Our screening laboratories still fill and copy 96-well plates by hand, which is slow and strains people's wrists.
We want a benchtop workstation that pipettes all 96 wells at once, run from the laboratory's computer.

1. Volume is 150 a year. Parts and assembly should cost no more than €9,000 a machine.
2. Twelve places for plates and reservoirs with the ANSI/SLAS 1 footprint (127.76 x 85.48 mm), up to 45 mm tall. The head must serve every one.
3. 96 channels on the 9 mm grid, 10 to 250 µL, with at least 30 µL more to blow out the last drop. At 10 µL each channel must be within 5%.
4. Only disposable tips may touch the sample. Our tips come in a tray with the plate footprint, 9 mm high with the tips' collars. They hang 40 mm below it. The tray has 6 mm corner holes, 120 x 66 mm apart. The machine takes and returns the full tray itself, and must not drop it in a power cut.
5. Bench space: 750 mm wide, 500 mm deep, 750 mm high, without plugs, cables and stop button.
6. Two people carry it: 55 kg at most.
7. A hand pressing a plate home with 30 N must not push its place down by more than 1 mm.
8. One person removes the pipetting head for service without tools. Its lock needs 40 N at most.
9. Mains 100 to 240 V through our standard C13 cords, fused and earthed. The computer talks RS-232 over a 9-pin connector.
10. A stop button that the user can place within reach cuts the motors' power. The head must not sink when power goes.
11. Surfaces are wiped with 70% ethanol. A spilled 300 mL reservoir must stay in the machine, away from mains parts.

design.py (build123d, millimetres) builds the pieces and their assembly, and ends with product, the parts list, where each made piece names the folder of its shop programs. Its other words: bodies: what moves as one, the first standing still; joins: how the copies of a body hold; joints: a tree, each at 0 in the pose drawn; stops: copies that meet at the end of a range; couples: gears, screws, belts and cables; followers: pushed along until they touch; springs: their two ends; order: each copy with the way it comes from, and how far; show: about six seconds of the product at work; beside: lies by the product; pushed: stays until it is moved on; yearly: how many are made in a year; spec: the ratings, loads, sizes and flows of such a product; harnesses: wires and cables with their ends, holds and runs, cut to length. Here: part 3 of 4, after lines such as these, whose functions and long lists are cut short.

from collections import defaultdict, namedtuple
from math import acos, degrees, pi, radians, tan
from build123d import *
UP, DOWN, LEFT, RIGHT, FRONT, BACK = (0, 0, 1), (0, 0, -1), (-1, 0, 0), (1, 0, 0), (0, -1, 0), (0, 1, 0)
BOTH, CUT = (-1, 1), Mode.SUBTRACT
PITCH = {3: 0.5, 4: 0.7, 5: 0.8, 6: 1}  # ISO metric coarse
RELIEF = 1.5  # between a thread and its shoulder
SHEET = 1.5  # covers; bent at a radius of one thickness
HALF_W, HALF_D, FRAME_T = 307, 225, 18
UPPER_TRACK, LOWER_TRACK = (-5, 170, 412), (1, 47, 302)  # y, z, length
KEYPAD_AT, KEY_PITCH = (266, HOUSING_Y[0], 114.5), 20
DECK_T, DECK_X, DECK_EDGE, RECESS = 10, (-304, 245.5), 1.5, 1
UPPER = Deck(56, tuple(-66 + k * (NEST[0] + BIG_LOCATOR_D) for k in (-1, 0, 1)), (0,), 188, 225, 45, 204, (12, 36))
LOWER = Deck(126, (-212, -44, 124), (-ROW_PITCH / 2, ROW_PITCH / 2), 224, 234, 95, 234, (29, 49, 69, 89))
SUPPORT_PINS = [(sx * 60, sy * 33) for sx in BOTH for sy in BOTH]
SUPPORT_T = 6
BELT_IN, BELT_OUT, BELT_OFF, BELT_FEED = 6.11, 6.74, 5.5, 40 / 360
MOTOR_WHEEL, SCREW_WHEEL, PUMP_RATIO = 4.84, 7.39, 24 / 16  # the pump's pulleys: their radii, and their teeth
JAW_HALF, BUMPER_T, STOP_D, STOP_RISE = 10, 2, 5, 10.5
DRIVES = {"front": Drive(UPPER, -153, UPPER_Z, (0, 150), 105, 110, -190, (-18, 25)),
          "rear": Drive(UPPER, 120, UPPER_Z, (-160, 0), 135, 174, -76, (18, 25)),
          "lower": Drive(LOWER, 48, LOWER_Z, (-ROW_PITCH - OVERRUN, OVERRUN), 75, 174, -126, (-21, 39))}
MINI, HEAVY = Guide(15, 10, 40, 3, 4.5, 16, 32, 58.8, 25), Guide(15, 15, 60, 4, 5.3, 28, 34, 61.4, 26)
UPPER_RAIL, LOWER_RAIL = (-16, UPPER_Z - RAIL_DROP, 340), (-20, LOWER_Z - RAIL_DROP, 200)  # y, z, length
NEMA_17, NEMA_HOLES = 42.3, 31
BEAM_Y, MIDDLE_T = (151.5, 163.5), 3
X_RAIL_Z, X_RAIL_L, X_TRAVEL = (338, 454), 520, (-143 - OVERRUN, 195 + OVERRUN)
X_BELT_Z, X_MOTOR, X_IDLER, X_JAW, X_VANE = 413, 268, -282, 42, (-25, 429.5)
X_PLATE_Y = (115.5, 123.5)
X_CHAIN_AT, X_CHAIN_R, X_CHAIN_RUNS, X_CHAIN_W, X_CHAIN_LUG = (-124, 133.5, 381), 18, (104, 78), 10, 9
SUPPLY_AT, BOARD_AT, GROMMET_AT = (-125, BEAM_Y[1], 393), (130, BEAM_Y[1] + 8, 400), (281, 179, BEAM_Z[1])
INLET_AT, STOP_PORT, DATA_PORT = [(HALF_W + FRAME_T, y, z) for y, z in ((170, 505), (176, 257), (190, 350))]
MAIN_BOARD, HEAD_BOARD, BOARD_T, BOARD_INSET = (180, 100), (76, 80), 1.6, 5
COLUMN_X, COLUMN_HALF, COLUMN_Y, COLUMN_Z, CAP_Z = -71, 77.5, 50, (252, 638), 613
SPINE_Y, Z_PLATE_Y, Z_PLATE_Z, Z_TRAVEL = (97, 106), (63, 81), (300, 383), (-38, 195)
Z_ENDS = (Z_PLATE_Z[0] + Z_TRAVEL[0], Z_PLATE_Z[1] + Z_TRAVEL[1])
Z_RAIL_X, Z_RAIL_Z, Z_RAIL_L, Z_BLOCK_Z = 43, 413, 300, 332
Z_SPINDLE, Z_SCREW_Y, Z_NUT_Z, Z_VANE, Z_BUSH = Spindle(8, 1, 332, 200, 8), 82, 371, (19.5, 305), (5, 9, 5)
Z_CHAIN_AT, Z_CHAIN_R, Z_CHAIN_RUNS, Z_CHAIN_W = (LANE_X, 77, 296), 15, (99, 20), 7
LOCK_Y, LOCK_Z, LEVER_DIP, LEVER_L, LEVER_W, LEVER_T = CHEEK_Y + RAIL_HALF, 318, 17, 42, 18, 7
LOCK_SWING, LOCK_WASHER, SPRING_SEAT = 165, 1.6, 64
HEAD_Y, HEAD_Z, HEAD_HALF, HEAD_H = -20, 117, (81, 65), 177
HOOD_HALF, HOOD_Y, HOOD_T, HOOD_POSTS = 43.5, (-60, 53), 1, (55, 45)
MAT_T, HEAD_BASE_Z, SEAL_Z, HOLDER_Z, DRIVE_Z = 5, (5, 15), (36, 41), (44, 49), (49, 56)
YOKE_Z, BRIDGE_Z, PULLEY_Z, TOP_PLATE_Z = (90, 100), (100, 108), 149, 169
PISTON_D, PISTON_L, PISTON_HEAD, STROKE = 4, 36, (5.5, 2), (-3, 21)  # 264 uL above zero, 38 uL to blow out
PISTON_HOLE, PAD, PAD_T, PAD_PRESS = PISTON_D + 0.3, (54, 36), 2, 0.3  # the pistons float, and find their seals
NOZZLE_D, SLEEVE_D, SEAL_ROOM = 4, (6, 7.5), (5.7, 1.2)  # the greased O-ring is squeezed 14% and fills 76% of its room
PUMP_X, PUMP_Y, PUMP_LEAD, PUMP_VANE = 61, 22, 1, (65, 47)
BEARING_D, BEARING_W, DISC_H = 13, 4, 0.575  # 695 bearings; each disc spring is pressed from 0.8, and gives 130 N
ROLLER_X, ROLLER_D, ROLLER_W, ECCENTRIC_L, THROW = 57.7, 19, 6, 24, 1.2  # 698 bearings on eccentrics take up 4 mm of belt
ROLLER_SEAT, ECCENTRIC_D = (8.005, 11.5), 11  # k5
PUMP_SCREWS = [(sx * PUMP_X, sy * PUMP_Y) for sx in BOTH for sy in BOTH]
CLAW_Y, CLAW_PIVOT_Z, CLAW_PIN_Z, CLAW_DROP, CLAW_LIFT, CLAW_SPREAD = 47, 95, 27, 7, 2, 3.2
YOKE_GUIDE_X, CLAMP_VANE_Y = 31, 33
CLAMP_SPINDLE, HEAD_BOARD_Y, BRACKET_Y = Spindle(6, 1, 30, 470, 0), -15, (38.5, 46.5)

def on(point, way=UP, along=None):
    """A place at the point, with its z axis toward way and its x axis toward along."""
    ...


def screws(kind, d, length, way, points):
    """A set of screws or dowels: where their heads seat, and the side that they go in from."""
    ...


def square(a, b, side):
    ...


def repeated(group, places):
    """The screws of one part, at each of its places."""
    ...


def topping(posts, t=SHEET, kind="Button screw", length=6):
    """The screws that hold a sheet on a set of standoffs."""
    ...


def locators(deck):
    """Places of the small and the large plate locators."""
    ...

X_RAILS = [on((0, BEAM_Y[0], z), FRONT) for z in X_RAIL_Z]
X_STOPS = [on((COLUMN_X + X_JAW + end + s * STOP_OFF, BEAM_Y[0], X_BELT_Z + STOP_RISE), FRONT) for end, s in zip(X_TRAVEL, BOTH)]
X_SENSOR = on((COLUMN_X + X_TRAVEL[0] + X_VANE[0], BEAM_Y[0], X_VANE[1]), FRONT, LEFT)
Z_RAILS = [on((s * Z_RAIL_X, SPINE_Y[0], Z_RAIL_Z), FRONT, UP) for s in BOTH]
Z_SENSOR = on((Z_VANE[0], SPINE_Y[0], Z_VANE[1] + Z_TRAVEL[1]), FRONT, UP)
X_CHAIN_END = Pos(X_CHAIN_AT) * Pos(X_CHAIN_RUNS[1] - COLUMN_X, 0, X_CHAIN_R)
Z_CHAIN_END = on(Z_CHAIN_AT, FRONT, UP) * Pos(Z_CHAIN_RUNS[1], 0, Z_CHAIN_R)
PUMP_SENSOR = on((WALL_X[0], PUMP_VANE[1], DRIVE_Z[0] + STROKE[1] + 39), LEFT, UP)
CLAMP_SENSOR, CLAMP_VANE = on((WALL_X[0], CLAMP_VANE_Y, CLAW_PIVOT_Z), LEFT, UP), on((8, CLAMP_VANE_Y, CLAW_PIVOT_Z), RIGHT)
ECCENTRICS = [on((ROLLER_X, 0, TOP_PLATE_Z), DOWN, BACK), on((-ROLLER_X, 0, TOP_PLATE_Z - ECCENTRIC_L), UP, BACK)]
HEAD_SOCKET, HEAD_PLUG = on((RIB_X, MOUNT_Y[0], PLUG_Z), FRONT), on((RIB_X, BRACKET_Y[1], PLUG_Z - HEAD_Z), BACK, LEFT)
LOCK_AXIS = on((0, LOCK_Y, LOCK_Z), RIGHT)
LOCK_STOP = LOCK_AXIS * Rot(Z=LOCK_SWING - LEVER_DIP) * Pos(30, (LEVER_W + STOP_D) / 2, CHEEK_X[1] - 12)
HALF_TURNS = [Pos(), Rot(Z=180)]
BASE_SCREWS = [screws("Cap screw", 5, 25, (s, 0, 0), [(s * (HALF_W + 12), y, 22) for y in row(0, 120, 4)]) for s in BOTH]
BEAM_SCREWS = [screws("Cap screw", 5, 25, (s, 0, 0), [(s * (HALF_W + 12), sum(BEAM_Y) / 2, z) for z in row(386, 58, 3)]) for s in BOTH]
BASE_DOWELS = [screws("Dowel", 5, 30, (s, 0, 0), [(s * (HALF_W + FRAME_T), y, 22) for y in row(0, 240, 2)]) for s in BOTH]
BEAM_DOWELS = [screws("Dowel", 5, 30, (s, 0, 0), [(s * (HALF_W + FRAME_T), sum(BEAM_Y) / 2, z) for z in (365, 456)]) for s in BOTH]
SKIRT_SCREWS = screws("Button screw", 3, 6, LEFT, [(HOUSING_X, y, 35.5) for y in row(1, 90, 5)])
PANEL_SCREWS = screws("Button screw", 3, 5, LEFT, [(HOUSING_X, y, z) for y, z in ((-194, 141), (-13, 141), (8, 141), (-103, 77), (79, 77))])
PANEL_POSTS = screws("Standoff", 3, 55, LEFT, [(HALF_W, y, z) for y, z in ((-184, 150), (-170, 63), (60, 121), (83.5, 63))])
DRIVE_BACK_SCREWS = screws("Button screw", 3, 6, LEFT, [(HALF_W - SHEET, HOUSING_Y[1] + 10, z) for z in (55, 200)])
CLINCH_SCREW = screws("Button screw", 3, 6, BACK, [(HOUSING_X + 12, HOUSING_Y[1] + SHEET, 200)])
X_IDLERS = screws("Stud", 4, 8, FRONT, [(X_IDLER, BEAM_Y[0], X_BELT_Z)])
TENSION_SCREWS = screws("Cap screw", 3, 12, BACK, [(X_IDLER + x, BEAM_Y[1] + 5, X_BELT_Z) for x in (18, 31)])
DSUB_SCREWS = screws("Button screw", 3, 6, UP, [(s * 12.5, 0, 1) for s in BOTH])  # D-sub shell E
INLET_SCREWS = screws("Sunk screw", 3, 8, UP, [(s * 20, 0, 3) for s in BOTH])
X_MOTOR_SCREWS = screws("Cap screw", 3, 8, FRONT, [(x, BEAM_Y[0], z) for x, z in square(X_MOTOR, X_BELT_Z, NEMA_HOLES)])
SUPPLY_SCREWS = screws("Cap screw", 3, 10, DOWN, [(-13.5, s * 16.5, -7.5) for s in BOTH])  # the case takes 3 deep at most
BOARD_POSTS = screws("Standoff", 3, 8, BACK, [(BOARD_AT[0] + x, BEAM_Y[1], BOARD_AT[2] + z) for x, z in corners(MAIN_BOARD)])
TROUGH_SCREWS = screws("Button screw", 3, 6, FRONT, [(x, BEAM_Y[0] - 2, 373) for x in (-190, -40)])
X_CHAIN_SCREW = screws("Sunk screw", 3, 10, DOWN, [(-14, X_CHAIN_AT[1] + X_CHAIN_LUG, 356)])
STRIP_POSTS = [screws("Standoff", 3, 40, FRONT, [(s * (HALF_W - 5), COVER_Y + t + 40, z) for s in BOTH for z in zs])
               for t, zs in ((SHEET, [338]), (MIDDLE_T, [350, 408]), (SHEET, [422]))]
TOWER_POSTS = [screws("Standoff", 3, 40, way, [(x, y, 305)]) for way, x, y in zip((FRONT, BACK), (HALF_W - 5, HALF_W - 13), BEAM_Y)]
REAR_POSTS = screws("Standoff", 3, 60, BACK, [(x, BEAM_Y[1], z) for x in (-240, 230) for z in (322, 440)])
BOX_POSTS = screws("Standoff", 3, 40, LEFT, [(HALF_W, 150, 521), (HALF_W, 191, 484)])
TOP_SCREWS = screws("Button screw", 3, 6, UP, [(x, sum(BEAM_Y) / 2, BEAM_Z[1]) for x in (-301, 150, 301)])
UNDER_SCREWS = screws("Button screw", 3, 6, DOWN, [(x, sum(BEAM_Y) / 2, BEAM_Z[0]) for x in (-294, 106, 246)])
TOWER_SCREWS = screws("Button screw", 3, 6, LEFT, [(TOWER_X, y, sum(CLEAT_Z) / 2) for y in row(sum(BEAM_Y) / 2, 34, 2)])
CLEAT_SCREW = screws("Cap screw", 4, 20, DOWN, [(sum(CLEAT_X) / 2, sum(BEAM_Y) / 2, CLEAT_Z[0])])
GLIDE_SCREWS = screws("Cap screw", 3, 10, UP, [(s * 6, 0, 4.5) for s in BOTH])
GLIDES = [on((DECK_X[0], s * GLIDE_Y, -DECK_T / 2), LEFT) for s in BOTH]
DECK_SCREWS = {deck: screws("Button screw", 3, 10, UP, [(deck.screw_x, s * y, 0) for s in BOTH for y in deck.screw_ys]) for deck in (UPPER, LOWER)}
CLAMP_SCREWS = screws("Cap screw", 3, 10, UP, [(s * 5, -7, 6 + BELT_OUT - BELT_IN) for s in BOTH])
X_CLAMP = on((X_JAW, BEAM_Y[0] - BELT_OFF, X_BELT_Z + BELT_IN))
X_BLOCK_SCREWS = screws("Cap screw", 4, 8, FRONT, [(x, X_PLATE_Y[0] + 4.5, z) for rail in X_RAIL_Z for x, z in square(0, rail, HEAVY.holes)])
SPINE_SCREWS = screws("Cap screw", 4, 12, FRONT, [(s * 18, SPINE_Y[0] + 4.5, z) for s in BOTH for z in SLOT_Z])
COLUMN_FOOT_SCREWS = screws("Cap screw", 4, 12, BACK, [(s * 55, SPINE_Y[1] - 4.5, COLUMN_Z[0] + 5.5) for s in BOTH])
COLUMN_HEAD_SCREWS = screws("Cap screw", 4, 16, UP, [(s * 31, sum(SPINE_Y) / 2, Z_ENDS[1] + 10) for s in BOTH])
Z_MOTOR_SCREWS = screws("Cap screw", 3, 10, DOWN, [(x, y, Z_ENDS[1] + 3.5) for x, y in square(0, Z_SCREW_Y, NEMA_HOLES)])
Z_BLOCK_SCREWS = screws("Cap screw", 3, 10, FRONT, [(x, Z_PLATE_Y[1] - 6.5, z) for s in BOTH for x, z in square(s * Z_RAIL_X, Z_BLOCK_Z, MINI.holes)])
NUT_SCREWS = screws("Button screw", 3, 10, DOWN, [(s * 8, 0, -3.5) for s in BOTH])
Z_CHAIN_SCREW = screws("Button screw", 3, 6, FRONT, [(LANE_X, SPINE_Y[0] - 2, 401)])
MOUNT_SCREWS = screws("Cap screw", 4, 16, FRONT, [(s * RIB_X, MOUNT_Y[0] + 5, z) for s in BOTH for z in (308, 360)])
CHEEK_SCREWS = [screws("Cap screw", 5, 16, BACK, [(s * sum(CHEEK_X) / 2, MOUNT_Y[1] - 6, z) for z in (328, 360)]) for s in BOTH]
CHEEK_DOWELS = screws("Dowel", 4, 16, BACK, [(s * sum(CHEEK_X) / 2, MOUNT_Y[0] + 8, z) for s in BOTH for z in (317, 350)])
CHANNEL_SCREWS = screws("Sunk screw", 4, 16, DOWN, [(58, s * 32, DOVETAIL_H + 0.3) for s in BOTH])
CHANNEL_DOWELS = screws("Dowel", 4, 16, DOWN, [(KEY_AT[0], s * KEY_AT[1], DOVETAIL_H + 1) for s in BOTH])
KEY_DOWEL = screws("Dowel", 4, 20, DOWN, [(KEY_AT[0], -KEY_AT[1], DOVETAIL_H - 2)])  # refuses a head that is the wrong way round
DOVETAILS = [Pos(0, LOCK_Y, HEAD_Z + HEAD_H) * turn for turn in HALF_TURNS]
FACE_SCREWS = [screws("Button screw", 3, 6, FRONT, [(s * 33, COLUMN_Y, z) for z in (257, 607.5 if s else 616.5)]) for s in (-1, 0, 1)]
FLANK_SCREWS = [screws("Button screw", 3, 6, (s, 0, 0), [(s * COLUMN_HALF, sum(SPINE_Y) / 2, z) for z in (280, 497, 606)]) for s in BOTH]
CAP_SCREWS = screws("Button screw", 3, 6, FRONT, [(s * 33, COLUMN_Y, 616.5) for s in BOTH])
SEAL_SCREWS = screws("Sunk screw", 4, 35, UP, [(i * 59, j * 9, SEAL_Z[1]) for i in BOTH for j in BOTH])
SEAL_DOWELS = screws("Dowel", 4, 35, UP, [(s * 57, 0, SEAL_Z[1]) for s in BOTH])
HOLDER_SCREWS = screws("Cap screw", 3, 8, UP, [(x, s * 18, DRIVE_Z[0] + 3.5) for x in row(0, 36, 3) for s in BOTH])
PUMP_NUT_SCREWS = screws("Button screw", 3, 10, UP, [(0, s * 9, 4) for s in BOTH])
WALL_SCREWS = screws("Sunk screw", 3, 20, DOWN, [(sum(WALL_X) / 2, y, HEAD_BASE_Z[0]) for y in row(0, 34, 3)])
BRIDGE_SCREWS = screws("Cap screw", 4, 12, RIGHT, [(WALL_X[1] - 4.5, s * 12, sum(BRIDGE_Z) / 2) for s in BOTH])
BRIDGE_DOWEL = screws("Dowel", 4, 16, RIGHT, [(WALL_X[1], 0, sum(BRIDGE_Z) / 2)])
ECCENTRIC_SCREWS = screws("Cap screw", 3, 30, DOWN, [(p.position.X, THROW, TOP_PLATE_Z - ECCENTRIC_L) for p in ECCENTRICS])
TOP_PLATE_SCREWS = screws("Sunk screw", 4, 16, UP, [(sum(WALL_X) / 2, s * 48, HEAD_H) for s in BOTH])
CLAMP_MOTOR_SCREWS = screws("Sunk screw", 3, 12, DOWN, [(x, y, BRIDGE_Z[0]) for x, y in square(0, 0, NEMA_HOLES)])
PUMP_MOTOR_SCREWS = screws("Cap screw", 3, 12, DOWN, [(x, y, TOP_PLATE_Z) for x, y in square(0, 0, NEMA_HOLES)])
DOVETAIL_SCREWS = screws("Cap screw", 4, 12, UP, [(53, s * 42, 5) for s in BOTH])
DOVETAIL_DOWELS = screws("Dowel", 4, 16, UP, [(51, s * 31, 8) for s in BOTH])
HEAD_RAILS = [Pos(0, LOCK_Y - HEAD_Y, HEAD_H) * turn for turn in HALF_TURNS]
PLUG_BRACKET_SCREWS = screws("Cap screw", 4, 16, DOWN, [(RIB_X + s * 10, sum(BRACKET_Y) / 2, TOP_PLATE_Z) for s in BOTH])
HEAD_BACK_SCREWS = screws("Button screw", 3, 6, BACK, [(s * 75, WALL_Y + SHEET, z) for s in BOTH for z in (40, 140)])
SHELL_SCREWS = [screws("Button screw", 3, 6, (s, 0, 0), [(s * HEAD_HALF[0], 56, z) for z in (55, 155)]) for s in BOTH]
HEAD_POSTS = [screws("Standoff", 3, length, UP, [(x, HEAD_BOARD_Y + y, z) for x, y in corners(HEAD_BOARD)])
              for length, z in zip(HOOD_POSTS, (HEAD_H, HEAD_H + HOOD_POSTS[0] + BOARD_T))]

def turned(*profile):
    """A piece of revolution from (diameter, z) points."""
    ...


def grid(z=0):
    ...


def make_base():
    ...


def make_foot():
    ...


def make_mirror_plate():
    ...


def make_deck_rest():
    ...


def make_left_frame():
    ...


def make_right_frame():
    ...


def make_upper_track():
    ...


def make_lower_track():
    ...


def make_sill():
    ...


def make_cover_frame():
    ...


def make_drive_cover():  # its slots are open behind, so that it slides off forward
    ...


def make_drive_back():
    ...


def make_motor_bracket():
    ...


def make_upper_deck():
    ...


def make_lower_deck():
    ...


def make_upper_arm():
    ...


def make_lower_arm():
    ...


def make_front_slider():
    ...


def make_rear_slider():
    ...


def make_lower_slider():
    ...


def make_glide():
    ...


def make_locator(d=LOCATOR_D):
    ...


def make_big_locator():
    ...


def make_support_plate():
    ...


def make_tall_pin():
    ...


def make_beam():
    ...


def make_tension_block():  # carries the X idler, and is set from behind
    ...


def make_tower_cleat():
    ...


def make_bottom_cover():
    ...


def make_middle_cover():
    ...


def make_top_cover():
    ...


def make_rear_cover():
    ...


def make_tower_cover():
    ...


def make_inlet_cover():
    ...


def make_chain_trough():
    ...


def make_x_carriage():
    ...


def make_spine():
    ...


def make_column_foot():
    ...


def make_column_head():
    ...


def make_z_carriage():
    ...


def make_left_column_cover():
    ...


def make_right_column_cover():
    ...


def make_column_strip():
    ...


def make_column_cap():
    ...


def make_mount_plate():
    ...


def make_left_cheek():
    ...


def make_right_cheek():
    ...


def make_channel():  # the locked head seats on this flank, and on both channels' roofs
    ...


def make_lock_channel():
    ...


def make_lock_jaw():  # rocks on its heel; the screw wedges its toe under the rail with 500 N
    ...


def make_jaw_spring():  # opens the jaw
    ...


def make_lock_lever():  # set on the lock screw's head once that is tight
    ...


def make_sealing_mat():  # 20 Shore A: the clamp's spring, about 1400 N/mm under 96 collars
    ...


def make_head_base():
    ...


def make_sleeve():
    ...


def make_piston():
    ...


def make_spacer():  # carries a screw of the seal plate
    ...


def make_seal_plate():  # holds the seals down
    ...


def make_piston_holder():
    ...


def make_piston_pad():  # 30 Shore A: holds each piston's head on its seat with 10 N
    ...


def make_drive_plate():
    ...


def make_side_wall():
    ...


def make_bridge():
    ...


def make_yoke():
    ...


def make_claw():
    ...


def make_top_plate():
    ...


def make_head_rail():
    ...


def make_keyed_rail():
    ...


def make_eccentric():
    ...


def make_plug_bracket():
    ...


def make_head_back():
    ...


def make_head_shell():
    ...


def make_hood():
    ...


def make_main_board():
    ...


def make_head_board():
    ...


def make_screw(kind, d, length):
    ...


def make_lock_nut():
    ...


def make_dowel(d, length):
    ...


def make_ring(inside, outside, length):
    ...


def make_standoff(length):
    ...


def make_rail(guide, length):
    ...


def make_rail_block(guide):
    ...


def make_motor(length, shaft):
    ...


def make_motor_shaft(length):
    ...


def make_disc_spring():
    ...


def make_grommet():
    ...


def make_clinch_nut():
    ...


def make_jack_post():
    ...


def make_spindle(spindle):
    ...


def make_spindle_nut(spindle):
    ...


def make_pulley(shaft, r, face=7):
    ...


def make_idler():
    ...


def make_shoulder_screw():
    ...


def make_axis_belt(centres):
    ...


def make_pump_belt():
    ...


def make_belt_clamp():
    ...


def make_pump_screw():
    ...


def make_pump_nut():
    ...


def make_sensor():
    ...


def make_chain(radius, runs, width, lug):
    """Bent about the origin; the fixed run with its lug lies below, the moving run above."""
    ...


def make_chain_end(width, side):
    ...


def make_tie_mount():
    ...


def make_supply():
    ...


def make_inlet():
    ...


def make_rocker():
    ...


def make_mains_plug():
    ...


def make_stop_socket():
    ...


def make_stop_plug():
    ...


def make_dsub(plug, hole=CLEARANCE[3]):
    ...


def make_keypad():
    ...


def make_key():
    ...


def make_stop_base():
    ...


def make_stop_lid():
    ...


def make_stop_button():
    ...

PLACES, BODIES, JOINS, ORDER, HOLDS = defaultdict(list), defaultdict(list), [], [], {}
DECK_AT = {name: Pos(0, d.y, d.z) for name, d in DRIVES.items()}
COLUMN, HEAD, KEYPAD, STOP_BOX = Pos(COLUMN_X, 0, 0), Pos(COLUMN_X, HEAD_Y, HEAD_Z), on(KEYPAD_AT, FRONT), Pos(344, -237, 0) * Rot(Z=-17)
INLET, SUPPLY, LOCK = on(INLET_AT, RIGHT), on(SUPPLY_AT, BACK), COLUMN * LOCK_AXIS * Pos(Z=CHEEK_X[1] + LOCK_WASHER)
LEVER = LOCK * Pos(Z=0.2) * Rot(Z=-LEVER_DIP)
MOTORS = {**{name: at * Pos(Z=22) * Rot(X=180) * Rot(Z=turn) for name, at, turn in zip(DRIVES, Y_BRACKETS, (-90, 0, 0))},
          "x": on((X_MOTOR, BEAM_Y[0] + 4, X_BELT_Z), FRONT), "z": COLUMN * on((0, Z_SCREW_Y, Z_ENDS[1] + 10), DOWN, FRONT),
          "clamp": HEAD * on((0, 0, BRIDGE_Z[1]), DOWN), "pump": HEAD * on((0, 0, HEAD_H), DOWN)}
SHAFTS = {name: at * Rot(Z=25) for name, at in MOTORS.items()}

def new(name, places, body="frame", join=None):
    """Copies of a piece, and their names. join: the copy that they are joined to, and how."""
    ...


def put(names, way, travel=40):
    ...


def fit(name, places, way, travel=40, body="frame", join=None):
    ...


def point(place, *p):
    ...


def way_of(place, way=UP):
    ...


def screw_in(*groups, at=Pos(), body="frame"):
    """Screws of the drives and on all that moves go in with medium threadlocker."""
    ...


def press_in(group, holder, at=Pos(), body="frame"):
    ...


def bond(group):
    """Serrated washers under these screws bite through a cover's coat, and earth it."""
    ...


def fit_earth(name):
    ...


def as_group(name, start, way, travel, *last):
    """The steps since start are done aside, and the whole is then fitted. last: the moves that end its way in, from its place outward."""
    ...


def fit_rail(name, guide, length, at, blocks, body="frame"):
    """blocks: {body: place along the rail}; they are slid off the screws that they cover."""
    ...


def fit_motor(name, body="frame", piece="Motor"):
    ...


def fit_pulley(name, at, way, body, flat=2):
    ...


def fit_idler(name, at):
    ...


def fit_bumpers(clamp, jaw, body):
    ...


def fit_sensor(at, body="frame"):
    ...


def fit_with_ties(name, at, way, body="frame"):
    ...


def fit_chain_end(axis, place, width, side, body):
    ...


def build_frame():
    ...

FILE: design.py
def build_beam():
    fit_with_ties("Beam", Pos(), UP)
    fit("Dowel 5x20", [p * Pos(Z=-8) for p in X_STOPS], FRONT, join=("Beam-1", "press"))
    fit("Power supply", SUPPLY, BACK)
    screw_in(SUPPLY_SCREWS, at=SUPPLY)
    first = len(ORDER)
    fit_with_ties("Chain trough", Pos(), FRONT)
    fit("X chain", Pos(X_CHAIN_AT), UP)
    screw_in(X_CHAIN_SCREW)
    fit("Lock nut", Pos(point(X_CHAIN_SCREW.places[0], 0, 0, -4)), UP, 10)
    as_group("chain", first, FRONT, 40)
    screw_in(TROUGH_SCREWS)
    for at in X_RAILS:
        fit_rail("X rail", HEAVY, X_RAIL_L, at, {"column": COLUMN_X})
    fit_motor("x")
    screw_in(X_MOTOR_SCREWS)
    fit_pulley("Pulley", SHAFTS["x"] * Pos(Z=21) * Rot(X=180), FRONT, "x motor")
    fit("Tension block", Pos(), BACK)
    screw_in(TENSION_SCREWS)
    fit_idler("x", X_IDLERS.places[0])
    fit("X belt", on((X_IDLER, BEAM_Y[0] - BELT_OFF, X_BELT_Z), FRONT), "threaded")
    fit_sensor(X_SENSOR)
    fit_earth("earth")
    fit_earth("beam")
    screw_in(*STRIP_POSTS, *TOWER_POSTS, REAR_POSTS, BOARD_POSTS)
    fit("Main board", on(BOARD_AT, BACK, LEFT), BACK)
    screw_in(topping(BOARD_POSTS, BOARD_T))


def build_decks():
    screw_in(PANEL_POSTS)
    fit("Cover frame", Pos(), LEFT)
    screw_in(topping(PANEL_POSTS, 4, "Sunk screw", 8))
    for name in ("lower", "front", "rear"):
        deck, at, body, start = DRIVES[name].deck, DECK_AT[name], name + " deck", len(ORDER)
        fit("Lower deck" if deck is LOWER else "Upper deck", at, UP, body=body)
        for kind, group in zip(("Locator", "Big locator"), locators(deck)):
            fit(kind, [at * p for p in group.places], UP, 12, body)
        fit("Glide", [at * p for p in GLIDES], LEFT, 12, body)
        screw_in(repeated(GLIDE_SCREWS, GLIDES), at=at, body=body)
        as_group(body, start, LEFT, 60)
        screw_in(DECK_SCREWS[deck], at=at, body=body)
    start = len(ORDER)
    fit("Left frame", Pos(), LEFT)
    for name, (y, z, _) in (("Upper track", UPPER_TRACK), ("Lower track", LOWER_TRACK)):
        fit(name, on((-HALF_W, y, z), RIGHT), RIGHT, join=("Left frame-1", "glue"))
    as_group("left side", start, LEFT, 30)
    press_in(BASE_DOWELS[0], "Left frame-1")
    screw_in(BASE_SCREWS[0])


def build_drive_cover():
    start = len(ORDER)
    fit("Drive cover", Pos(), LEFT)
    fit("Clinch nut", CLINCH_SCREW.places[0] * Pos(Z=-2 * SHEET) * Rot(X=180), FRONT, 10, join=("Drive cover-1", "press"))
    keys = [new("Key", KEYPAD * turn * Pos(Y=KEY_PITCH / 2), body)[0] for turn, body in zip(HALF_TURNS, ("up key", "down key"))]
    put(new("Keypad", KEYPAD, join=("Drive cover-1", "glue")) + keys + new("Ready lamp", KEYPAD * Pos(4, 0, 0.2)), FRONT)
    as_group("drive cover", start, FRONT, 450)
    screw_in(PANEL_SCREWS, SKIRT_SCREWS)
    fit("Drive back", Pos(), BACK)
    screw_in(DRIVE_BACK_SCREWS, CLINCH_SCREW)


def build_column():
    column, lift = {"at": COLUMN, "body": "column"}, {"at": COLUMN, "body": "mount"}
    start = len(ORDER)
    fit("X carriage", COLUMN, FRONT, body="column")
    fit_chain_end("x", COLUMN * X_CHAIN_END, X_CHAIN_W, -1, "column")
    fit("Dowel 3x32", COLUMN * on((X_VANE[0], X_PLATE_Y[0], X_VANE[1]), BACK), BACK, body="column", join=("X carriage-1", "press"))
    fit_bumpers(COLUMN * X_CLAMP, "X carriage-1", "column")
    fit("Belt clamp", COLUMN * X_CLAMP, RIGHT, 30, "column")
    screw_in(repeated(CLAMP_SCREWS, [X_CLAMP]), **column)
    as_group("x carriage", start, FRONT, 50, (10, 0, 0))
    screw_in(X_BLOCK_SCREWS, **column)
    for name, posts, t in zip(("Bottom cover", "Middle cover"), STRIP_POSTS, (SHEET, MIDDLE_T)):
        fit(name, Pos(), FRONT, 120)
        screw_in(topping(posts, t))
    start = len(ORDER)
    fit_with_ties("Spine", COLUMN, FRONT, "column")
    for at in Z_RAILS:
        fit_rail("Z rail", MINI, Z_RAIL_L, COLUMN * at, {"mount": Z_BLOCK_Z - Z_RAIL_Z}, "column")
    fit_sensor(COLUMN * Z_SENSOR, "column")
    fit("Z chain", COLUMN * on(Z_CHAIN_AT, FRONT, UP), FRONT, 60, "column")
    screw_in(Z_CHAIN_SCREW, **column)
    as_group("spine", start, FRONT, 30)
    screw_in(SPINE_SCREWS, **column)
    first = len(ORDER)
    fit("Z carriage", COLUMN, FRONT, body="mount")
    fit_chain_end("z", COLUMN * Z_CHAIN_END, Z_CHAIN_W, 1, "mount")
    fit("Dowel 3x22", COLUMN * on((Z_VANE[0], Z_PLATE_Y[1] - 10, Z_VANE[1]), BACK), BACK, body="mount", join=("Z carriage-1", "press"))
    fit("Z nut", COLUMN * Pos(0, Z_SCREW_Y, Z_NUT_Z), DOWN, 11, "mount")
    screw_in(repeated(NUT_SCREWS, [Pos(0, Z_SCREW_Y, Z_NUT_Z)]), **lift)
    as_group("z carriage", first, FRONT, 50)
    screw_in(Z_BLOCK_SCREWS, **lift)
    first = len(ORDER)
    fit("Column head", COLUMN, UP, body="column")
    put(new("Z motor", MOTORS["z"], "column") + new("Z spindle", MOTORS["z"], "z motor"), UP, Z_SPINDLE.length + 40)
    screw_in(Z_MOTOR_SCREWS, **column)
    as_group("z drive", first, UP, Z_SPINDLE.length + 40)
    screw_in(COLUMN_HEAD_SCREWS, **column)
    first = len(ORDER)
    fit("Column foot", COLUMN, DOWN, body="column")
    fit("Spindle bush", COLUMN * Pos(0, Z_SCREW_Y, Z_ENDS[0] - Z_BUSH[2]), UP, body="column", join=("Column foot-1", "press"))
    as_group("column foot", first, DOWN, 40)
    screw_in(COLUMN_FOOT_SCREWS, **column)


def build_mount():
    column, lift = {"at": COLUMN, "body": "column"}, {"at": COLUMN, "body": "mount"}
    fit("Column strip", COLUMN, FRONT, body="column")
    screw_in(FACE_SCREWS[1], **column)
    start = len(ORDER)
    fit("Mount plate", COLUMN, BACK, body="mount")
    fit("Right cheek", COLUMN, FRONT, body="mount")
    fit("Left cheek", COLUMN, FRONT, body="mount")
    press_in(CHEEK_DOWELS, "Mount plate-1", **lift)
    screw_in(*CHEEK_SCREWS, **lift)
    right, left = [COLUMN * p for p in DOVETAILS]
    fit("Channel", left, DOWN, body="mount")
    press_in(CHANNEL_DOWELS, "Left cheek-1", left, "mount")
    fit("Lock channel", right, DOWN, body="mount")
    for dowel in (KEY_DOWEL, CHANNEL_DOWELS._replace(places=CHANNEL_DOWELS.places[1:])):
        press_in(dowel, "Right cheek-1", right, "mount")
    screw_in(repeated(CHANNEL_SCREWS, DOVETAILS), **lift)
    bushes = [COLUMN * HEAD_SOCKET * p * Pos(Z=-1) for p in DSUB_SCREWS.places]  # the socket floats 0.4 each way on them
    put(new("Floating socket", COLUMN * HEAD_SOCKET, "mount") + new("Float bush", bushes, "mount"), FRONT)
    screw_in(repeated(DSUB_SCREWS, [HEAD_SOCKET * Pos(Z=0.1)]), **lift)
    as_group("mount", start, FRONT, 30)
    screw_in(MOUNT_SCREWS, **lift)
    for name, s in zip(("Left column cover", "Right column cover"), BOTH):
        fit(name, COLUMN, (s, 0, 0), 100, "column")
        screw_in(FACE_SCREWS[1 + s], FLANK_SCREWS[s > 0], **column)
    fit("Column cap", COLUMN, UP, body="column")
    screw_in(CAP_SCREWS, **column)


def build_covers():
    fit("Top cover", Pos(), UP, 70)
    fit("Grommet", Pos(GROMMET_AT), UP, 10)
    screw_in(topping(STRIP_POSTS[2]), BOX_POSTS)
    bond(TOP_SCREWS)
    put(new("Mains inlet", INLET) + new("Mains rocker", INLET * Pos(0, 14, 2) * Rot(Y=9), "rocker"), RIGHT)
    screw_in(INLET_SCREWS, at=INLET)
    fit("Tower cleat", Pos(), DOWN, 20)
    screw_in(CLEAT_SCREW)
    fit("Tower cover", Pos(), LEFT, 70)
    screw_in(*map(topping, TOWER_POSTS), TOWER_SCREWS)
    for name, way, posts in (("Rear cover", BACK, REAR_POSTS), ("Inlet cover", UP, BOX_POSTS)):
        fit(name, Pos(), way, 70)
        bond(topping(posts))
    bond(UNDER_SCREWS)


def build_pump():
    head, pistons = {"at": HEAD, "body": "head"}, {"at": HEAD, "body": "pistons"}
    fit("Head base", HEAD, UP, body="head")
    press_in(SEAL_DOWELS, "Head base-1", **head)
    for z, way in ((2 * DISC_H, UP), (0, DOWN)):  # they hold each screw against its upper bearing, with twice the seals' drag
        fit("Disc spring", [HEAD * on((*p, HEAD_BASE_Z[1] - BEARING_W - z), way) for p in PUMP_SCREWS], UP, 10, "head")
    sleeves = fit("Sleeve", [HEAD * p for p in grid()], UP, body="head", join=("Head base-1", "glue"))
    put([new("Piston seal", HEAD * p, "head", (sleeve, "press"))[0] for sleeve, p in zip(sleeves, grid(SEAL_Z[0] - SEAL_ROOM[1] / 2))], UP, 5)
    fit("Spacer", [HEAD * Pos(p.position.X, p.position.Y, HEAD_BASE_Z[1]) for p in SEAL_SCREWS.places], UP, body="head")
    fit("Seal plate", HEAD, UP, body="head")
    screw_in(SEAL_SCREWS, **head)
    start, nuts = len(ORDER), [Pos(x, y, DRIVE_Z[1]) for x, y in PUMP_SCREWS]
    fit("Piston holder", HEAD, UP, body="pistons")
    fit("Piston", [HEAD * p for p in grid(HOLDER_Z[1] - PISTON_HEAD[1] + PAD_PRESS)], UP, 42, "pistons")
    fit("Piston pad", HEAD * Pos(Z=DRIVE_Z[0]), UP, body="pistons")
    fit("Drive plate", HEAD, UP, body="pistons")
    screw_in(HOLDER_SCREWS, **pistons)
    fit("Dowel 3x40", HEAD * Pos(*PUMP_VANE, DRIVE_Z[0]), UP, body="pistons", join=("Drive plate-1", "press"))
    fit("Pump nut", [HEAD * p for p in nuts], UP, body="pistons")
    screw_in(repeated(PUMP_NUT_SCREWS, nuts), **pistons)
    put([new("Pump screw", HEAD * Pos(*p), f"screw {k}")[0] for k, p in enumerate(PUMP_SCREWS, 1)], UP, 60)
    fit_bearings(upper=False)
    as_group("pistons", start, UP, 45)


def fit_bearings(upper):  # the upper ones are pressed into their seats; the lower ones slide in theirs, and are bonded to the screws
    for k, p in enumerate(PUMP_SCREWS, 1):
        at = HEAD * Pos(*p, TOP_PLATE_Z if upper else HEAD_BASE_Z[1] - BEARING_W)
        put(new("Bearing outer ring", at, "head", ("Top plate-1", "press") if upper else None)
            + new("Bearing inner ring", at, f"screw {k}", None if upper else (f"Pump screw-{k}", "glue")), DOWN, 12)


def fit_rollers():  # each is turned into its belt until that is taut, and screwed tight
    for k, (place, screw) in enumerate(zip(ECCENTRICS, ECCENTRIC_SCREWS.places), 1):
        start, seat = len(ORDER), HEAD * place * Pos(Z=ROLLER_SEAT[1] - ROLLER_W)
        post = fit("Eccentric", HEAD * place, UP, body="head")[0]
        put(new("Roller inner ring", seat, "head", (post, "press")) + new("Roller outer ring", seat, f"roller {k}"), way_of(place, DOWN), 15)
        screw_in(ECCENTRIC_SCREWS._replace(places=[screw]), at=HEAD, body="head")
        as_group(f"roller {k}", start, FRONT, 90, (0, 0, -28), (-place.position.X / 3, 0, 0))

def build_head():
    head, start = {"at": HEAD, "body": "head"}, len(ORDER)
    build_pump()
    for turn in HALF_TURNS:
        fit("Side wall", HEAD * turn, way_of(turn, RIGHT), body="head")
        screw_in(repeated(WALL_SCREWS, [turn]), **head)
    fit_sensor(HEAD * PUMP_SENSOR, "head")
    fit_sensor(HEAD * CLAMP_SENSOR, "head")
    first = len(ORDER)
    fit("Bridge", HEAD, UP, body="head")
    fit("Dowel 6x32", [HEAD * Pos(s * YOKE_GUIDE_X, 0, DRIVE_Z[1] + STROKE[1]) for s in BOTH], UP, body="head", join=("Bridge-1", "press"))
    put(new("Clamp motor", MOTORS["clamp"], "head") + new("Clamp spindle", MOTORS["clamp"], "clamp motor"), UP)
    screw_in(CLAMP_MOTOR_SCREWS, **head)
    fit("Yoke", HEAD, DOWN, body="yoke")
    fit("Yoke bush", [HEAD * Pos(s * YOKE_GUIDE_X, 0, YOKE_Z[0]) for s in BOTH], DOWN, body="yoke", join=("Yoke-1", "press"))
    fit("Clamp nut", HEAD * Pos(Z=YOKE_Z[0]), DOWN, body="yoke")
    screw_in(NUT_SCREWS, at=HEAD * Pos(Z=YOKE_Z[0]), body="yoke")
    as_group("clamp drive", first, UP, 110)
    fit("Dowel 3x60", HEAD * CLAMP_VANE, RIGHT, 75, "yoke", ("Yoke-1", "press"))
    for k, turn, body in zip((1, 2), HALF_TURNS, ("rear claw", "front claw")):
        press_in(repeated(BRIDGE_DOWEL, [turn]), f"Side wall-{k}", **head)
        screw_in(repeated(BRIDGE_SCREWS, [turn]), **head)
        at = HEAD * turn * Pos(Y=CLAW_Y)
        claw = fit("Claw", at, way_of(at, BACK), body=body)[0]
        fit("Dowel 4x40", at * on((-20, 0, CLAW_PIVOT_Z), RIGHT), LEFT, 42, "yoke", ("Yoke-1", "press"))
        for s in BOTH:
            fit("Dowel 4x20", at * on((s * 59, 0, CLAW_PIN_Z), (s, 0, 0)), way_of(at, (s, 0, 0)), 25, body, (claw, "press"))
    for k, (x, y) in enumerate(PUMP_SCREWS, 1):
        fit_pulley("Screw pulley", HEAD * (on((x, y, PULLEY_Z), UP, BACK) if x > 0 else on((x, y, PULLEY_Z + 16), DOWN, BACK)), UP, f"screw {k}", 2.5)
    for turn, z in zip(HALF_TURNS, (11.5, 4.5)):  # laid slack over the screws' free ends
        fit("Pump belt", HEAD * turn * Pos(Z=PULLEY_Z + z), "threaded", body="head")
    first = len(ORDER)
    fit_with_ties("Top plate", HEAD, UP, "head")
    fit_bearings(upper=True)
    press_in(repeated(DOVETAIL_DOWELS, HEAD_RAILS), "Top plate-1", **head)
    drive = len(ORDER)
    fit_motor("pump", "head", "Pump motor")
    fit_pulley("Wide pulley", SHAFTS["pump"] * Pos(Z=5), DOWN, "pump motor")
    as_group("pump drive", drive, UP, 40)
    fit("Plug bracket", HEAD, UP, body="head")
    screw_in(PUMP_MOTOR_SCREWS, PLUG_BRACKET_SCREWS, **head)
    as_group("top plate", first, UP, 40)
    screw_in(repeated(TOP_PLATE_SCREWS, HALF_TURNS), **head)
    fit_rollers()
    for name, place in zip(("Keyed rail", "Head rail"), HEAD_RAILS):
        fit(name, HEAD * place, UP, body="head")
    fit("Head plug", HEAD * HEAD_PLUG, BACK, body="head")
    screw_in(repeated(DOVETAIL_SCREWS, HEAD_RAILS), repeated(DSUB_SCREWS, [HEAD_PLUG]), HEAD_POSTS[0], **head)
    fit("Head board", HEAD * Pos(0, HEAD_BOARD_Y, HEAD_H + HOOD_POSTS[0]), UP, body="head")
    screw_in(HEAD_POSTS[1], **head)
    for name, way, groups in (("Head back", BACK, [HEAD_BACK_SCREWS]), ("Head shell", FRONT, SHELL_SCREWS), ("Hood", UP, [topping(HEAD_POSTS[1], HOOD_T)])):
        fit(name, HEAD, way, 140, "head")
        screw_in(*groups, **head)
    fit("Sealing mat", HEAD, DOWN, 20, "head", ("Sleeve-1", "press"))  # it is stretched over all 96 nozzles
    as_group("head", start, FRONT, 130)


def build_lock():
    fit("Dowel 5x20", COLUMN * LOCK_STOP, RIGHT, body="mount", join=("Right cheek-1", "press"))
    fit("Jaw spring", COLUMN * LOCK_AXIS * Pos(Z=SPRING_SEAT), RIGHT, body="mount")
    fit("Lock jaw", COLUMN * Pos(Y=LOCK_Y), RIGHT, body="jaw")
    fit("Thrust washer", LOCK * Pos(Z=-LOCK_WASHER), RIGHT, body="lock")
    fit("Cap screw M6x25", LOCK, RIGHT, body="lock")  # greased
    fit("Lock lever", LEVER, RIGHT, body="lock")
    screw_in(screws("Set screw", 4, 4, LEFT, [(-LEVER_W / 2, 0, LEVER_T / 2)]), at=LEVER, body="lock")


def build_gantry():
    start = len(ORDER)
    for build in (build_beam, build_column, build_mount, build_head, build_lock):
        build()
    as_group("gantry", start, UP, 450)
    for dowels, frame in zip(BEAM_DOWELS, ("Left frame-1", "Right frame-1")):
        press_in(dowels, frame)
    screw_in(*BEAM_SCREWS)


build_frame()
build_decks()
build_drive_cover()
build_gantry()
build_covers()
for number, column_x in enumerate((UPPER.columns[0], UPPER.columns[2]), 1):
    nest, step = DECK_AT["rear"] * Pos(column_x, 0, -RECESS), len(ORDER)
    fit("Support plate", nest, UP, body="rear deck", join=("Upper deck-2", "rests"))
    fit("Tall pin", [nest * Pos(*p, SUPPORT_T) for p in SUPPORT_PINS], UP, 10, "rear deck")
    as_group(f"support {number}", step, UP, 6)
fit("Mains plug", INLET * Pos(Y=-13.5), RIGHT, join=("Mains inlet-1", "press"))  # its contacts hold it, and it pulls out by hand
fit("Stop plug", on(STOP_PORT, RIGHT), RIGHT)
put(new("Stop box base", STOP_BOX) + new("Stop box lid", STOP_BOX) + new("Stop button", STOP_BOX, "stop button"), UP)


def copies(name, piece):
    return [piece.moved(place) for place in PLACES[name]]


if __name__ == "__main__":
    assembly = Compound(children=[
        *copies("Base", make_base()),  # Base
        *copies("Foot", make_foot()),  # Foot
        *copies("Mirror plate", make_mirror_plate()),  # Mirror plate
        *copies("Deck rest", make_deck_rest()),  # Deck rest
        *copies("Left frame", make_left_frame()),  # Left frame
        *copies("Right frame", make_right_frame()),  # Right frame
        *copies("Upper track", make_upper_track()),  # Upper track
        *copies("Lower track", make_lower_track()),  # Lower track
        *copies("Sill", make_sill()),  # Sill
        *copies("Cover frame", make_cover_frame()),  # Cover frame
        *copies("Drive cover", make_drive_cover()),  # Drive cover
        *copies("Drive back", make_drive_back()),  # Drive back
        *copies("Motor bracket", make_motor_bracket()),  # Motor bracket
        *copies("Upper deck", make_upper_deck()),  # Upper deck
        *copies("Lower deck", make_lower_deck()),  # Lower deck
        *copies("Upper arm", make_upper_arm()),  # Upper arm
        *copies("Lower arm", make_lower_arm()),  # Lower arm
        *copies("Front slider", make_front_slider()),  # Front slider
        *copies("Rear slider", make_rear_slider()),  # Rear slider
        *copies("Lower slider", make_lower_slider()),  # Lower slider
        *copies("Glide", make_glide()),  # Glide
        *copies("Locator", make_locator()),  # Locator
        *copies("Big locator", make_big_locator()),  # Big locator
        *copies("Support plate", make_support_plate()),  # Support plate
        *copies("Tall pin", make_tall_pin()),  # Tall pin
        *copies("Beam", make_beam()),  # Beam
        *copies("Tension block", make_tension_block()),  # Tension block
        *copies("Tower cleat", make_tower_cleat()),  # Tower cleat
        *copies("Bottom cover", make_bottom_cover()),  # Bottom cover
        *copies("Middle cover", make_middle_cover()),  # Middle cover
        *copies("Top cover", make_top_cover()),  # Top cover
        *copies("Rear cover", make_rear_cover()),  # Rear cover
        *copies("Tower cover", make_tower_cover()),  # Tower cover
        *copies("Inlet cover", make_inlet_cover()),  # Inlet cover
        *copies("Chain trough", make_chain_trough()),  # Chain trough
        *copies("X carriage", make_x_carriage()),  # X carriage
        *copies("Spine", make_spine()),  # Spine
        *copies("Column foot", make_column_foot()),  # Column foot
        *copies("Column head", make_column_head()),  # Column head
        *copies("Z carriage", make_z_carriage()),  # Z carriage
        *copies("Left column cover", make_left_column_cover()),  # Left column cover
        *copies("Right column cover", make_right_column_cover()),  # Right column cover
        *copies("Column strip", make_column_strip()),  # Column strip
        *copies("Column cap", make_column_cap()),  # Column cap
        *copies("Mount plate", make_mount_plate()),  # Mount plate
        *copies("Left cheek", make_left_cheek()),  # Left cheek
        *copies("Right cheek", make_right_cheek()),  # Right cheek
        *copies("Channel", make_channel()),  # Channel
        *copies("Lock channel", make_lock_channel()),  # Lock channel
        *copies("Lock jaw", make_lock_jaw()),  # Lock jaw
        *copies("Jaw spring", make_jaw_spring()),  # Jaw spring
        *copies("Lock lever", make_lock_lever()),  # Lock lever
        *copies("Sealing mat", make_sealing_mat()),  # Sealing mat
        *copies("Head base", make_head_base()),  # Head base
        *copies("Sleeve", make_sleeve()),  # Sleeve
        *copies("Piston", make_piston()),  # Piston
        *copies("Spacer", make_spacer()),  # Spacer
        *copies("Seal plate", make_seal_plate()),  # Seal plate
        *copies("Piston holder", make_piston_holder()),  # Piston holder
        *copies("Piston pad", make_piston_pad()),  # Piston pad
        *copies("Drive plate", make_drive_plate()),  # Drive plate
        *copies("Side wall", make_side_wall()),  # Side wall
        *copies("Bridge", make_bridge()),  # Bridge
        *copies("Yoke", make_yoke()),  # Yoke
        *copies("Claw", make_claw()),  # Claw
        *copies("Top plate", make_top_plate()),  # Top plate
        *copies("Head rail", make_head_rail()),  # Head rail
        *copies("Keyed rail", make_keyed_rail()),  # Keyed rail
        *copies("Eccentric", make_eccentric()),  # Eccentric
        *copies("Plug bracket", make_plug_bracket()),  # Plug bracket
        *copies("Head back", make_head_back()),  # Head back
        *copies("Head shell", make_head_shell()),  # Head shell
        *copies("Hood", make_hood()),  # Hood
        *copies("Main board", make_main_board()),  # Main board
        *copies("Head board", make_head_board()),  # Head board
        *copies("Upper rail", make_rail(MINI, UPPER_RAIL[2])),  # Upper rail
        *copies("Lower rail", make_rail(MINI, LOWER_RAIL[2])),  # Lower rail
        *copies("X rail", make_rail(HEAVY, X_RAIL_L)),  # X rail
        *copies("Z rail", make_rail(MINI, Z_RAIL_L)),  # Z rail
        *copies("Upper rail block", make_rail_block(MINI)),  # Upper rail block
        *copies("Lower rail block", make_rail_block(MINI)),  # Lower rail block
        *copies("X rail block", make_rail_block(HEAVY)),  # X rail block
        *copies("Z rail block", make_rail_block(MINI)),  # Z rail block
        *copies("Motor", make_motor(34, 5)),  # Motor
        *copies("Motor shaft", make_motor_shaft(20)),  # Motor shaft
        *copies("Pump motor", make_motor(47, 5)),  # Pump motor
        *copies("Pump motor shaft", make_motor_shaft(24)),  # Pump motor shaft
        *copies("Z motor", make_motor(40, 8)),  # Z motor
        *copies("Z spindle", make_spindle(Z_SPINDLE)),  # Z spindle
        *copies("Z nut", make_spindle_nut(Z_SPINDLE)),  # Z nut
        *copies("Clamp motor", make_motor(40, 8)),  # Clamp motor
        *copies("Clamp spindle", make_spindle(CLAMP_SPINDLE)),  # Clamp spindle
        *copies("Clamp nut", make_spindle_nut(CLAMP_SPINDLE)),  # Clamp nut
        *copies("Pulley", make_pulley(5, BELT_IN)),  # Pulley
        *copies("Screw pulley", make_pulley(6, SCREW_WHEEL)),  # Screw pulley
        *copies("Wide pulley", make_pulley(5, MOTOR_WHEEL, 14)),  # Wide pulley
        *copies("Idler", make_idler()),  # Idler
        *copies("Shoulder screw", make_shoulder_screw()),  # Shoulder screw
        *copies("Deck belt", make_axis_belt(DRIVES["front"].motor_y - DRIVES["front"].idler_y)),  # Deck belt
        *copies("Short deck belt", make_axis_belt(DRIVES["rear"].motor_y - DRIVES["rear"].idler_y)),  # Short deck belt
        *copies("X belt", make_axis_belt(X_MOTOR - X_IDLER)),  # X belt
        *copies("Pump belt", make_pump_belt()),  # Pump belt
        *copies("Belt clamp", make_belt_clamp()),  # Belt clamp
        *copies("Pump screw", make_pump_screw()),  # Pump screw
        *copies("Pump nut", make_pump_nut()),  # Pump nut
        *copies("Bearing outer ring", make_ring(7.7, BEARING_D, BEARING_W)),  # Bearing outer ring
        *copies("Bearing inner ring", make_ring(5, 7.6, BEARING_W)),  # Bearing inner ring
        *copies("Roller outer ring", make_ring(11.6, ROLLER_D, ROLLER_W)),  # Roller outer ring
        *copies("Roller inner ring", make_ring(8, 11.5, ROLLER_W)),  # Roller inner ring
        *copies("Disc spring", make_disc_spring()),  # Disc spring
        *copies("Spindle bush", make_ring(Z_BUSH[0] + 0.04, *Z_BUSH[1:])),  # Spindle bush
        *copies("Yoke bush", make_ring(6.04, 10, 10)),  # Yoke bush
        *copies("Thrust washer", make_ring(6.4, 12, LOCK_WASHER)),  # Thrust washer
        *copies("Bonding washer", make_ring(3.2, 6, 0.4)),  # Bonding washer
        *copies("Lock washer", make_ring(4.3, 8, 0.5)),  # Lock washer
        *copies("Lock nut", make_lock_nut()),  # Lock nut
        *copies("Clinch nut", make_clinch_nut()),  # Clinch nut
        *copies("Grommet", make_grommet()),  # Grommet
        *copies("Bumper", turned((5, -BUMPER_T), (6, 0))),  # Bumper
        *copies("Piston seal", Torus(2.4, 0.5)),  # Piston seal
        *copies("Foot pad", turned((16.8, -2), (20, 0))),  # Foot pad
        *copies("Home sensor", make_sensor()),  # Home sensor
        *copies("Tie mount", make_tie_mount()),  # Tie mount
        *copies("X chain", make_chain(X_CHAIN_R, X_CHAIN_RUNS, X_CHAIN_W, X_CHAIN_LUG)),  # X chain
        *copies("X chain end", make_chain_end(X_CHAIN_W, -1)),  # X chain end
        *copies("Z chain", make_chain(Z_CHAIN_R, Z_CHAIN_RUNS, Z_CHAIN_W, 0)),  # Z chain
        *copies("Z chain end", make_chain_end(Z_CHAIN_W, 1)),  # Z chain end
        *copies("Power supply", make_supply()),  # Power supply
        *copies("Mains inlet", make_inlet()),  # Mains inlet
        *copies("Mains rocker", make_rocker()),  # Mains rocker
        *copies("Mains plug", make_mains_plug()),  # Mains plug
        *copies("Stop socket", make_stop_socket()),  # Stop socket
        *copies("Stop plug", make_stop_plug()),  # Stop plug
        *copies("Socket", make_dsub(False)),  # Socket
        *copies("Jack post", make_jack_post()),  # Jack post
        *copies("Floating socket", make_dsub(False, 4.8)),  # Floating socket
        *copies("Float bush", make_ring(3.1, 4, 1.1)),  # Float bush
        *copies("Head plug", make_dsub(True)),  # Head plug
        *copies("Keypad", make_keypad()),  # Keypad
        *copies("Key", make_key()),  # Key
        *copies("Ready lamp", turned((3, 0), (3, 0.8))),  # Ready lamp
        *copies("Stop box base", make_stop_base()),  # Stop box base
        *copies("Stop box lid", make_stop_lid()),  # Stop box lid
        *copies("Stop button", make_stop_button()),  # Stop button
        *copies("Button screw M3x10", make_screw("Button screw", 3, 10)),  # Button screw M3x10
        *copies("Button screw M3x5", make_screw("Button screw", 3, 5)),  # Button screw M3x5
        *copies("Button screw M3x6", make_screw("Button screw", 3, 6)),  # Button screw M3x6
        *copies("Cap screw M3x10", make_screw("Cap screw", 3, 10)),  # Cap screw M3x10
        *copies("Cap screw M3x12", make_screw("Cap screw", 3, 12)),  # Cap screw M3x12
        *copies("Cap screw M3x30", make_screw("Cap screw", 3, 30)),  # Cap screw M3x30
        *copies("Cap screw M3x8", make_screw("Cap screw", 3, 8)),  # Cap screw M3x8
        *copies("Cap screw M4x12", make_screw("Cap screw", 4, 12)),  # Cap screw M4x12
        *copies("Cap screw M4x16", make_screw("Cap screw", 4, 16)),  # Cap screw M4x16
        *copies("Cap screw M4x20", make_screw("Cap screw", 4, 20)),  # Cap screw M4x20
        *copies("Cap screw M4x8", make_screw("Cap screw", 4, 8)),  # Cap screw M4x8
        *copies("Cap screw M5x16", make_screw("Cap screw", 5, 16)),  # Cap screw M5x16
        *copies("Cap screw M5x25", make_screw("Cap screw", 5, 25)),  # Cap screw M5x25
        *copies("Cap screw M6x25", make_screw("Cap screw", 6, 25)),  # Cap screw M6x25
        *copies("Dowel 3x22", make_dowel(3, 22)),  # Dowel 3x22
        *copies("Dowel 3x32", make_dowel(3, 32)),  # Dowel 3x32
        *copies("Dowel 3x40", make_dowel(3, 40)),  # Dowel 3x40
        *copies("Dowel 3x60", make_dowel(3, 60)),  # Dowel 3x60
        *copies("Dowel 4x16", make_dowel(4, 16)),  # Dowel 4x16
        *copies("Dowel 4x20", make_dowel(4, 20)),  # Dowel 4x20
        *copies("Dowel 4x35", make_dowel(4, 35)),  # Dowel 4x35
        *copies("Dowel 4x40", make_dowel(4, 40)),  # Dowel 4x40
        *copies("Dowel 5x20", make_dowel(5, 20)),  # Dowel 5x20
        *copies("Dowel 5x30", make_dowel(5, 30)),  # Dowel 5x30
        *copies("Dowel 6x32", make_dowel(6, 32)),  # Dowel 6x32
        *copies("Set screw M3x5", make_screw("Set screw", 3, 5)),  # Set screw M3x5
        *copies("Set screw M4x4", make_screw("Set screw", 4, 4)),  # Set screw M4x4
        *copies("Standoff M3x40", make_standoff(40)),  # Standoff M3x40
        *copies("Standoff M3x45", make_standoff(45)),  # Standoff M3x45
        *copies("Standoff M3x55", make_standoff(55)),  # Standoff M3x55
        *copies("Standoff M3x60", make_standoff(60)),  # Standoff M3x60
        *copies("Standoff M3x8", make_standoff(8)),  # Standoff M3x8
        *copies("Sunk screw M3x10", make_screw("Sunk screw", 3, 10)),  # Sunk screw M3x10
        *copies("Sunk screw M3x12", make_screw("Sunk screw", 3, 12)),  # Sunk screw M3x12
        *copies("Sunk screw M3x20", make_screw("Sunk screw", 3, 20)),  # Sunk screw M3x20
        *copies("Sunk screw M3x8", make_screw("Sunk screw", 3, 8)),  # Sunk screw M3x8
        *copies("Sunk screw M4x16", make_screw("Sunk screw", 4, 16)),  # Sunk screw M4x16
        *copies("Sunk screw M4x35", make_screw("Sunk screw", 4, 35)),  # Sunk screw M4x35
    ])


def made(material, finish, *names):
    return {n: {"folder": n.lower().replace(" ", "_"), "material": material, "finish": finish, "threads": STUD_THREADS.get(n, [])} for n in names}


def bought(what, material, finish, grams, *threads, **more):
    return {"bought": what, "material": material, "finish": finish, "grams": grams, "threads": threads, **more}


def thread(d, zs, at=(0, 0), male=False, pitch=None):
    return {"male": male, "d": d, "pitch": pitch or PITCH[d], "from": (*at, zs[0]), "to": (*at, zs[1])}


def rail_unit(name, guide, length):
    what = f"profile rail and carriage {'miniature 15, long' if guide is MINI else '15, standard'}, {length} long"
    holes = [thread(guide.screw, (guide.top, guide.top - guide.screw - 1), p) for p in square(0, 0, guide.holes)]
    return {name: bought(what, "bearing steel", "ground steel" if guide is MINI else "blackened steel", length * guide.height / 10),
            name + " block": bought(what, "bearing steel", "ground steel", 6 * guide.top, *holes)}


def pulley_unit(teeth, belts, shaft, r, grams):
    hub = {"male": False, "d": 3, "pitch": 0.5, "from": (3, 0, 3.5), "to": (round(2 * r + 4) / 2, 0, 3.5)}
    return bought(f"timing pulley GT2, {teeth} teeth, {belts}, bore {shaft}", "aluminium", "aluminium", grams, hub)


def spindle_unit(name, d, lead, length, newtons, journal):
    what = f"lead screw stepper motor 17 x 40, Tr{d} x {lead}, {length} long, 1 A, {newtons} N" + ", with end journal" * bool(journal)
    return {name + " motor": bought(what, "laminated steel", "black paint", 280, *FLANGE_THREADS),
            name + " spindle": bought(what, "stainless steel 304", "steel", length / 3, thread(d, (3, length - journal), male=True, pitch=lead)),
            name + " nut": bought(what, "brass", "brass", 14, thread(d, (-5, 10), pitch=lead))}


def fastener(name):
    kind, size = name.rsplit(" ", 1)
    if kind == "Standoff":
        length = int(size[3:])
        return bought(f"hexagon spacer with stud M3 x {length}, nickel-plated brass", "brass", "nickel", length / 4.5,
                      thread(3, (0, -6), male=True), thread(3, (length, length - 6)))
    return {"bought": f"{STANDARDS[kind]} {size}", "material": "stainless steel 304", "finish": "stainless steel"}


def joint(name, kind, base, at, axis, travel=None, **more):
    return {"name": name, "type": kind, "on": base, "moves": name, "at": at, "axis": axis, **({"range": travel} if travel else {}), **more}


def stops(name, travel, *pairs):
    return [{"joint": name, "at": end, "between": pair} for end, pair in zip(travel, pairs)]


def act(name, moves, grip, at, by, *curve):
    return {"act": name, "joint": moves, "from": 0, "to": curve[-1][0], "grip": grip, "at": at, "hold": "Base-1", "by": by, "curve": curve, "source": "worked"}


def turns(travel, feed):
    return [end / feed for end in travel]


STANDARDS = {"Cap screw": "ISO4762", "Button screw": "ISO7380", "Sunk screw": "ISO10642", "Set screw": "ISO4026", "Dowel": "ISO2338", "Standoff": None}
STUD_THREADS = {**dict.fromkeys(("Locator", "Big locator"), [thread(4, (-RELIEF, -7), male=True)]),
                "Tall pin": [thread(4, (-RELIEF, -SUPPORT_T), male=True)],
                "Support plate": [thread(4, (0, SUPPORT_T), p) for p in SUPPORT_PINS],
                **{name: [thread(4, (-RECESS, -DECK_T), tuple(p.position)[:2]) for group in locators(deck) for p in group.places]
                   for name, deck in (("Upper deck", UPPER), ("Lower deck", LOWER))}}
FLANGE_THREADS = [thread(3, (0, -4.5), p) for p in square(0, 0, NEMA_HOLES)]
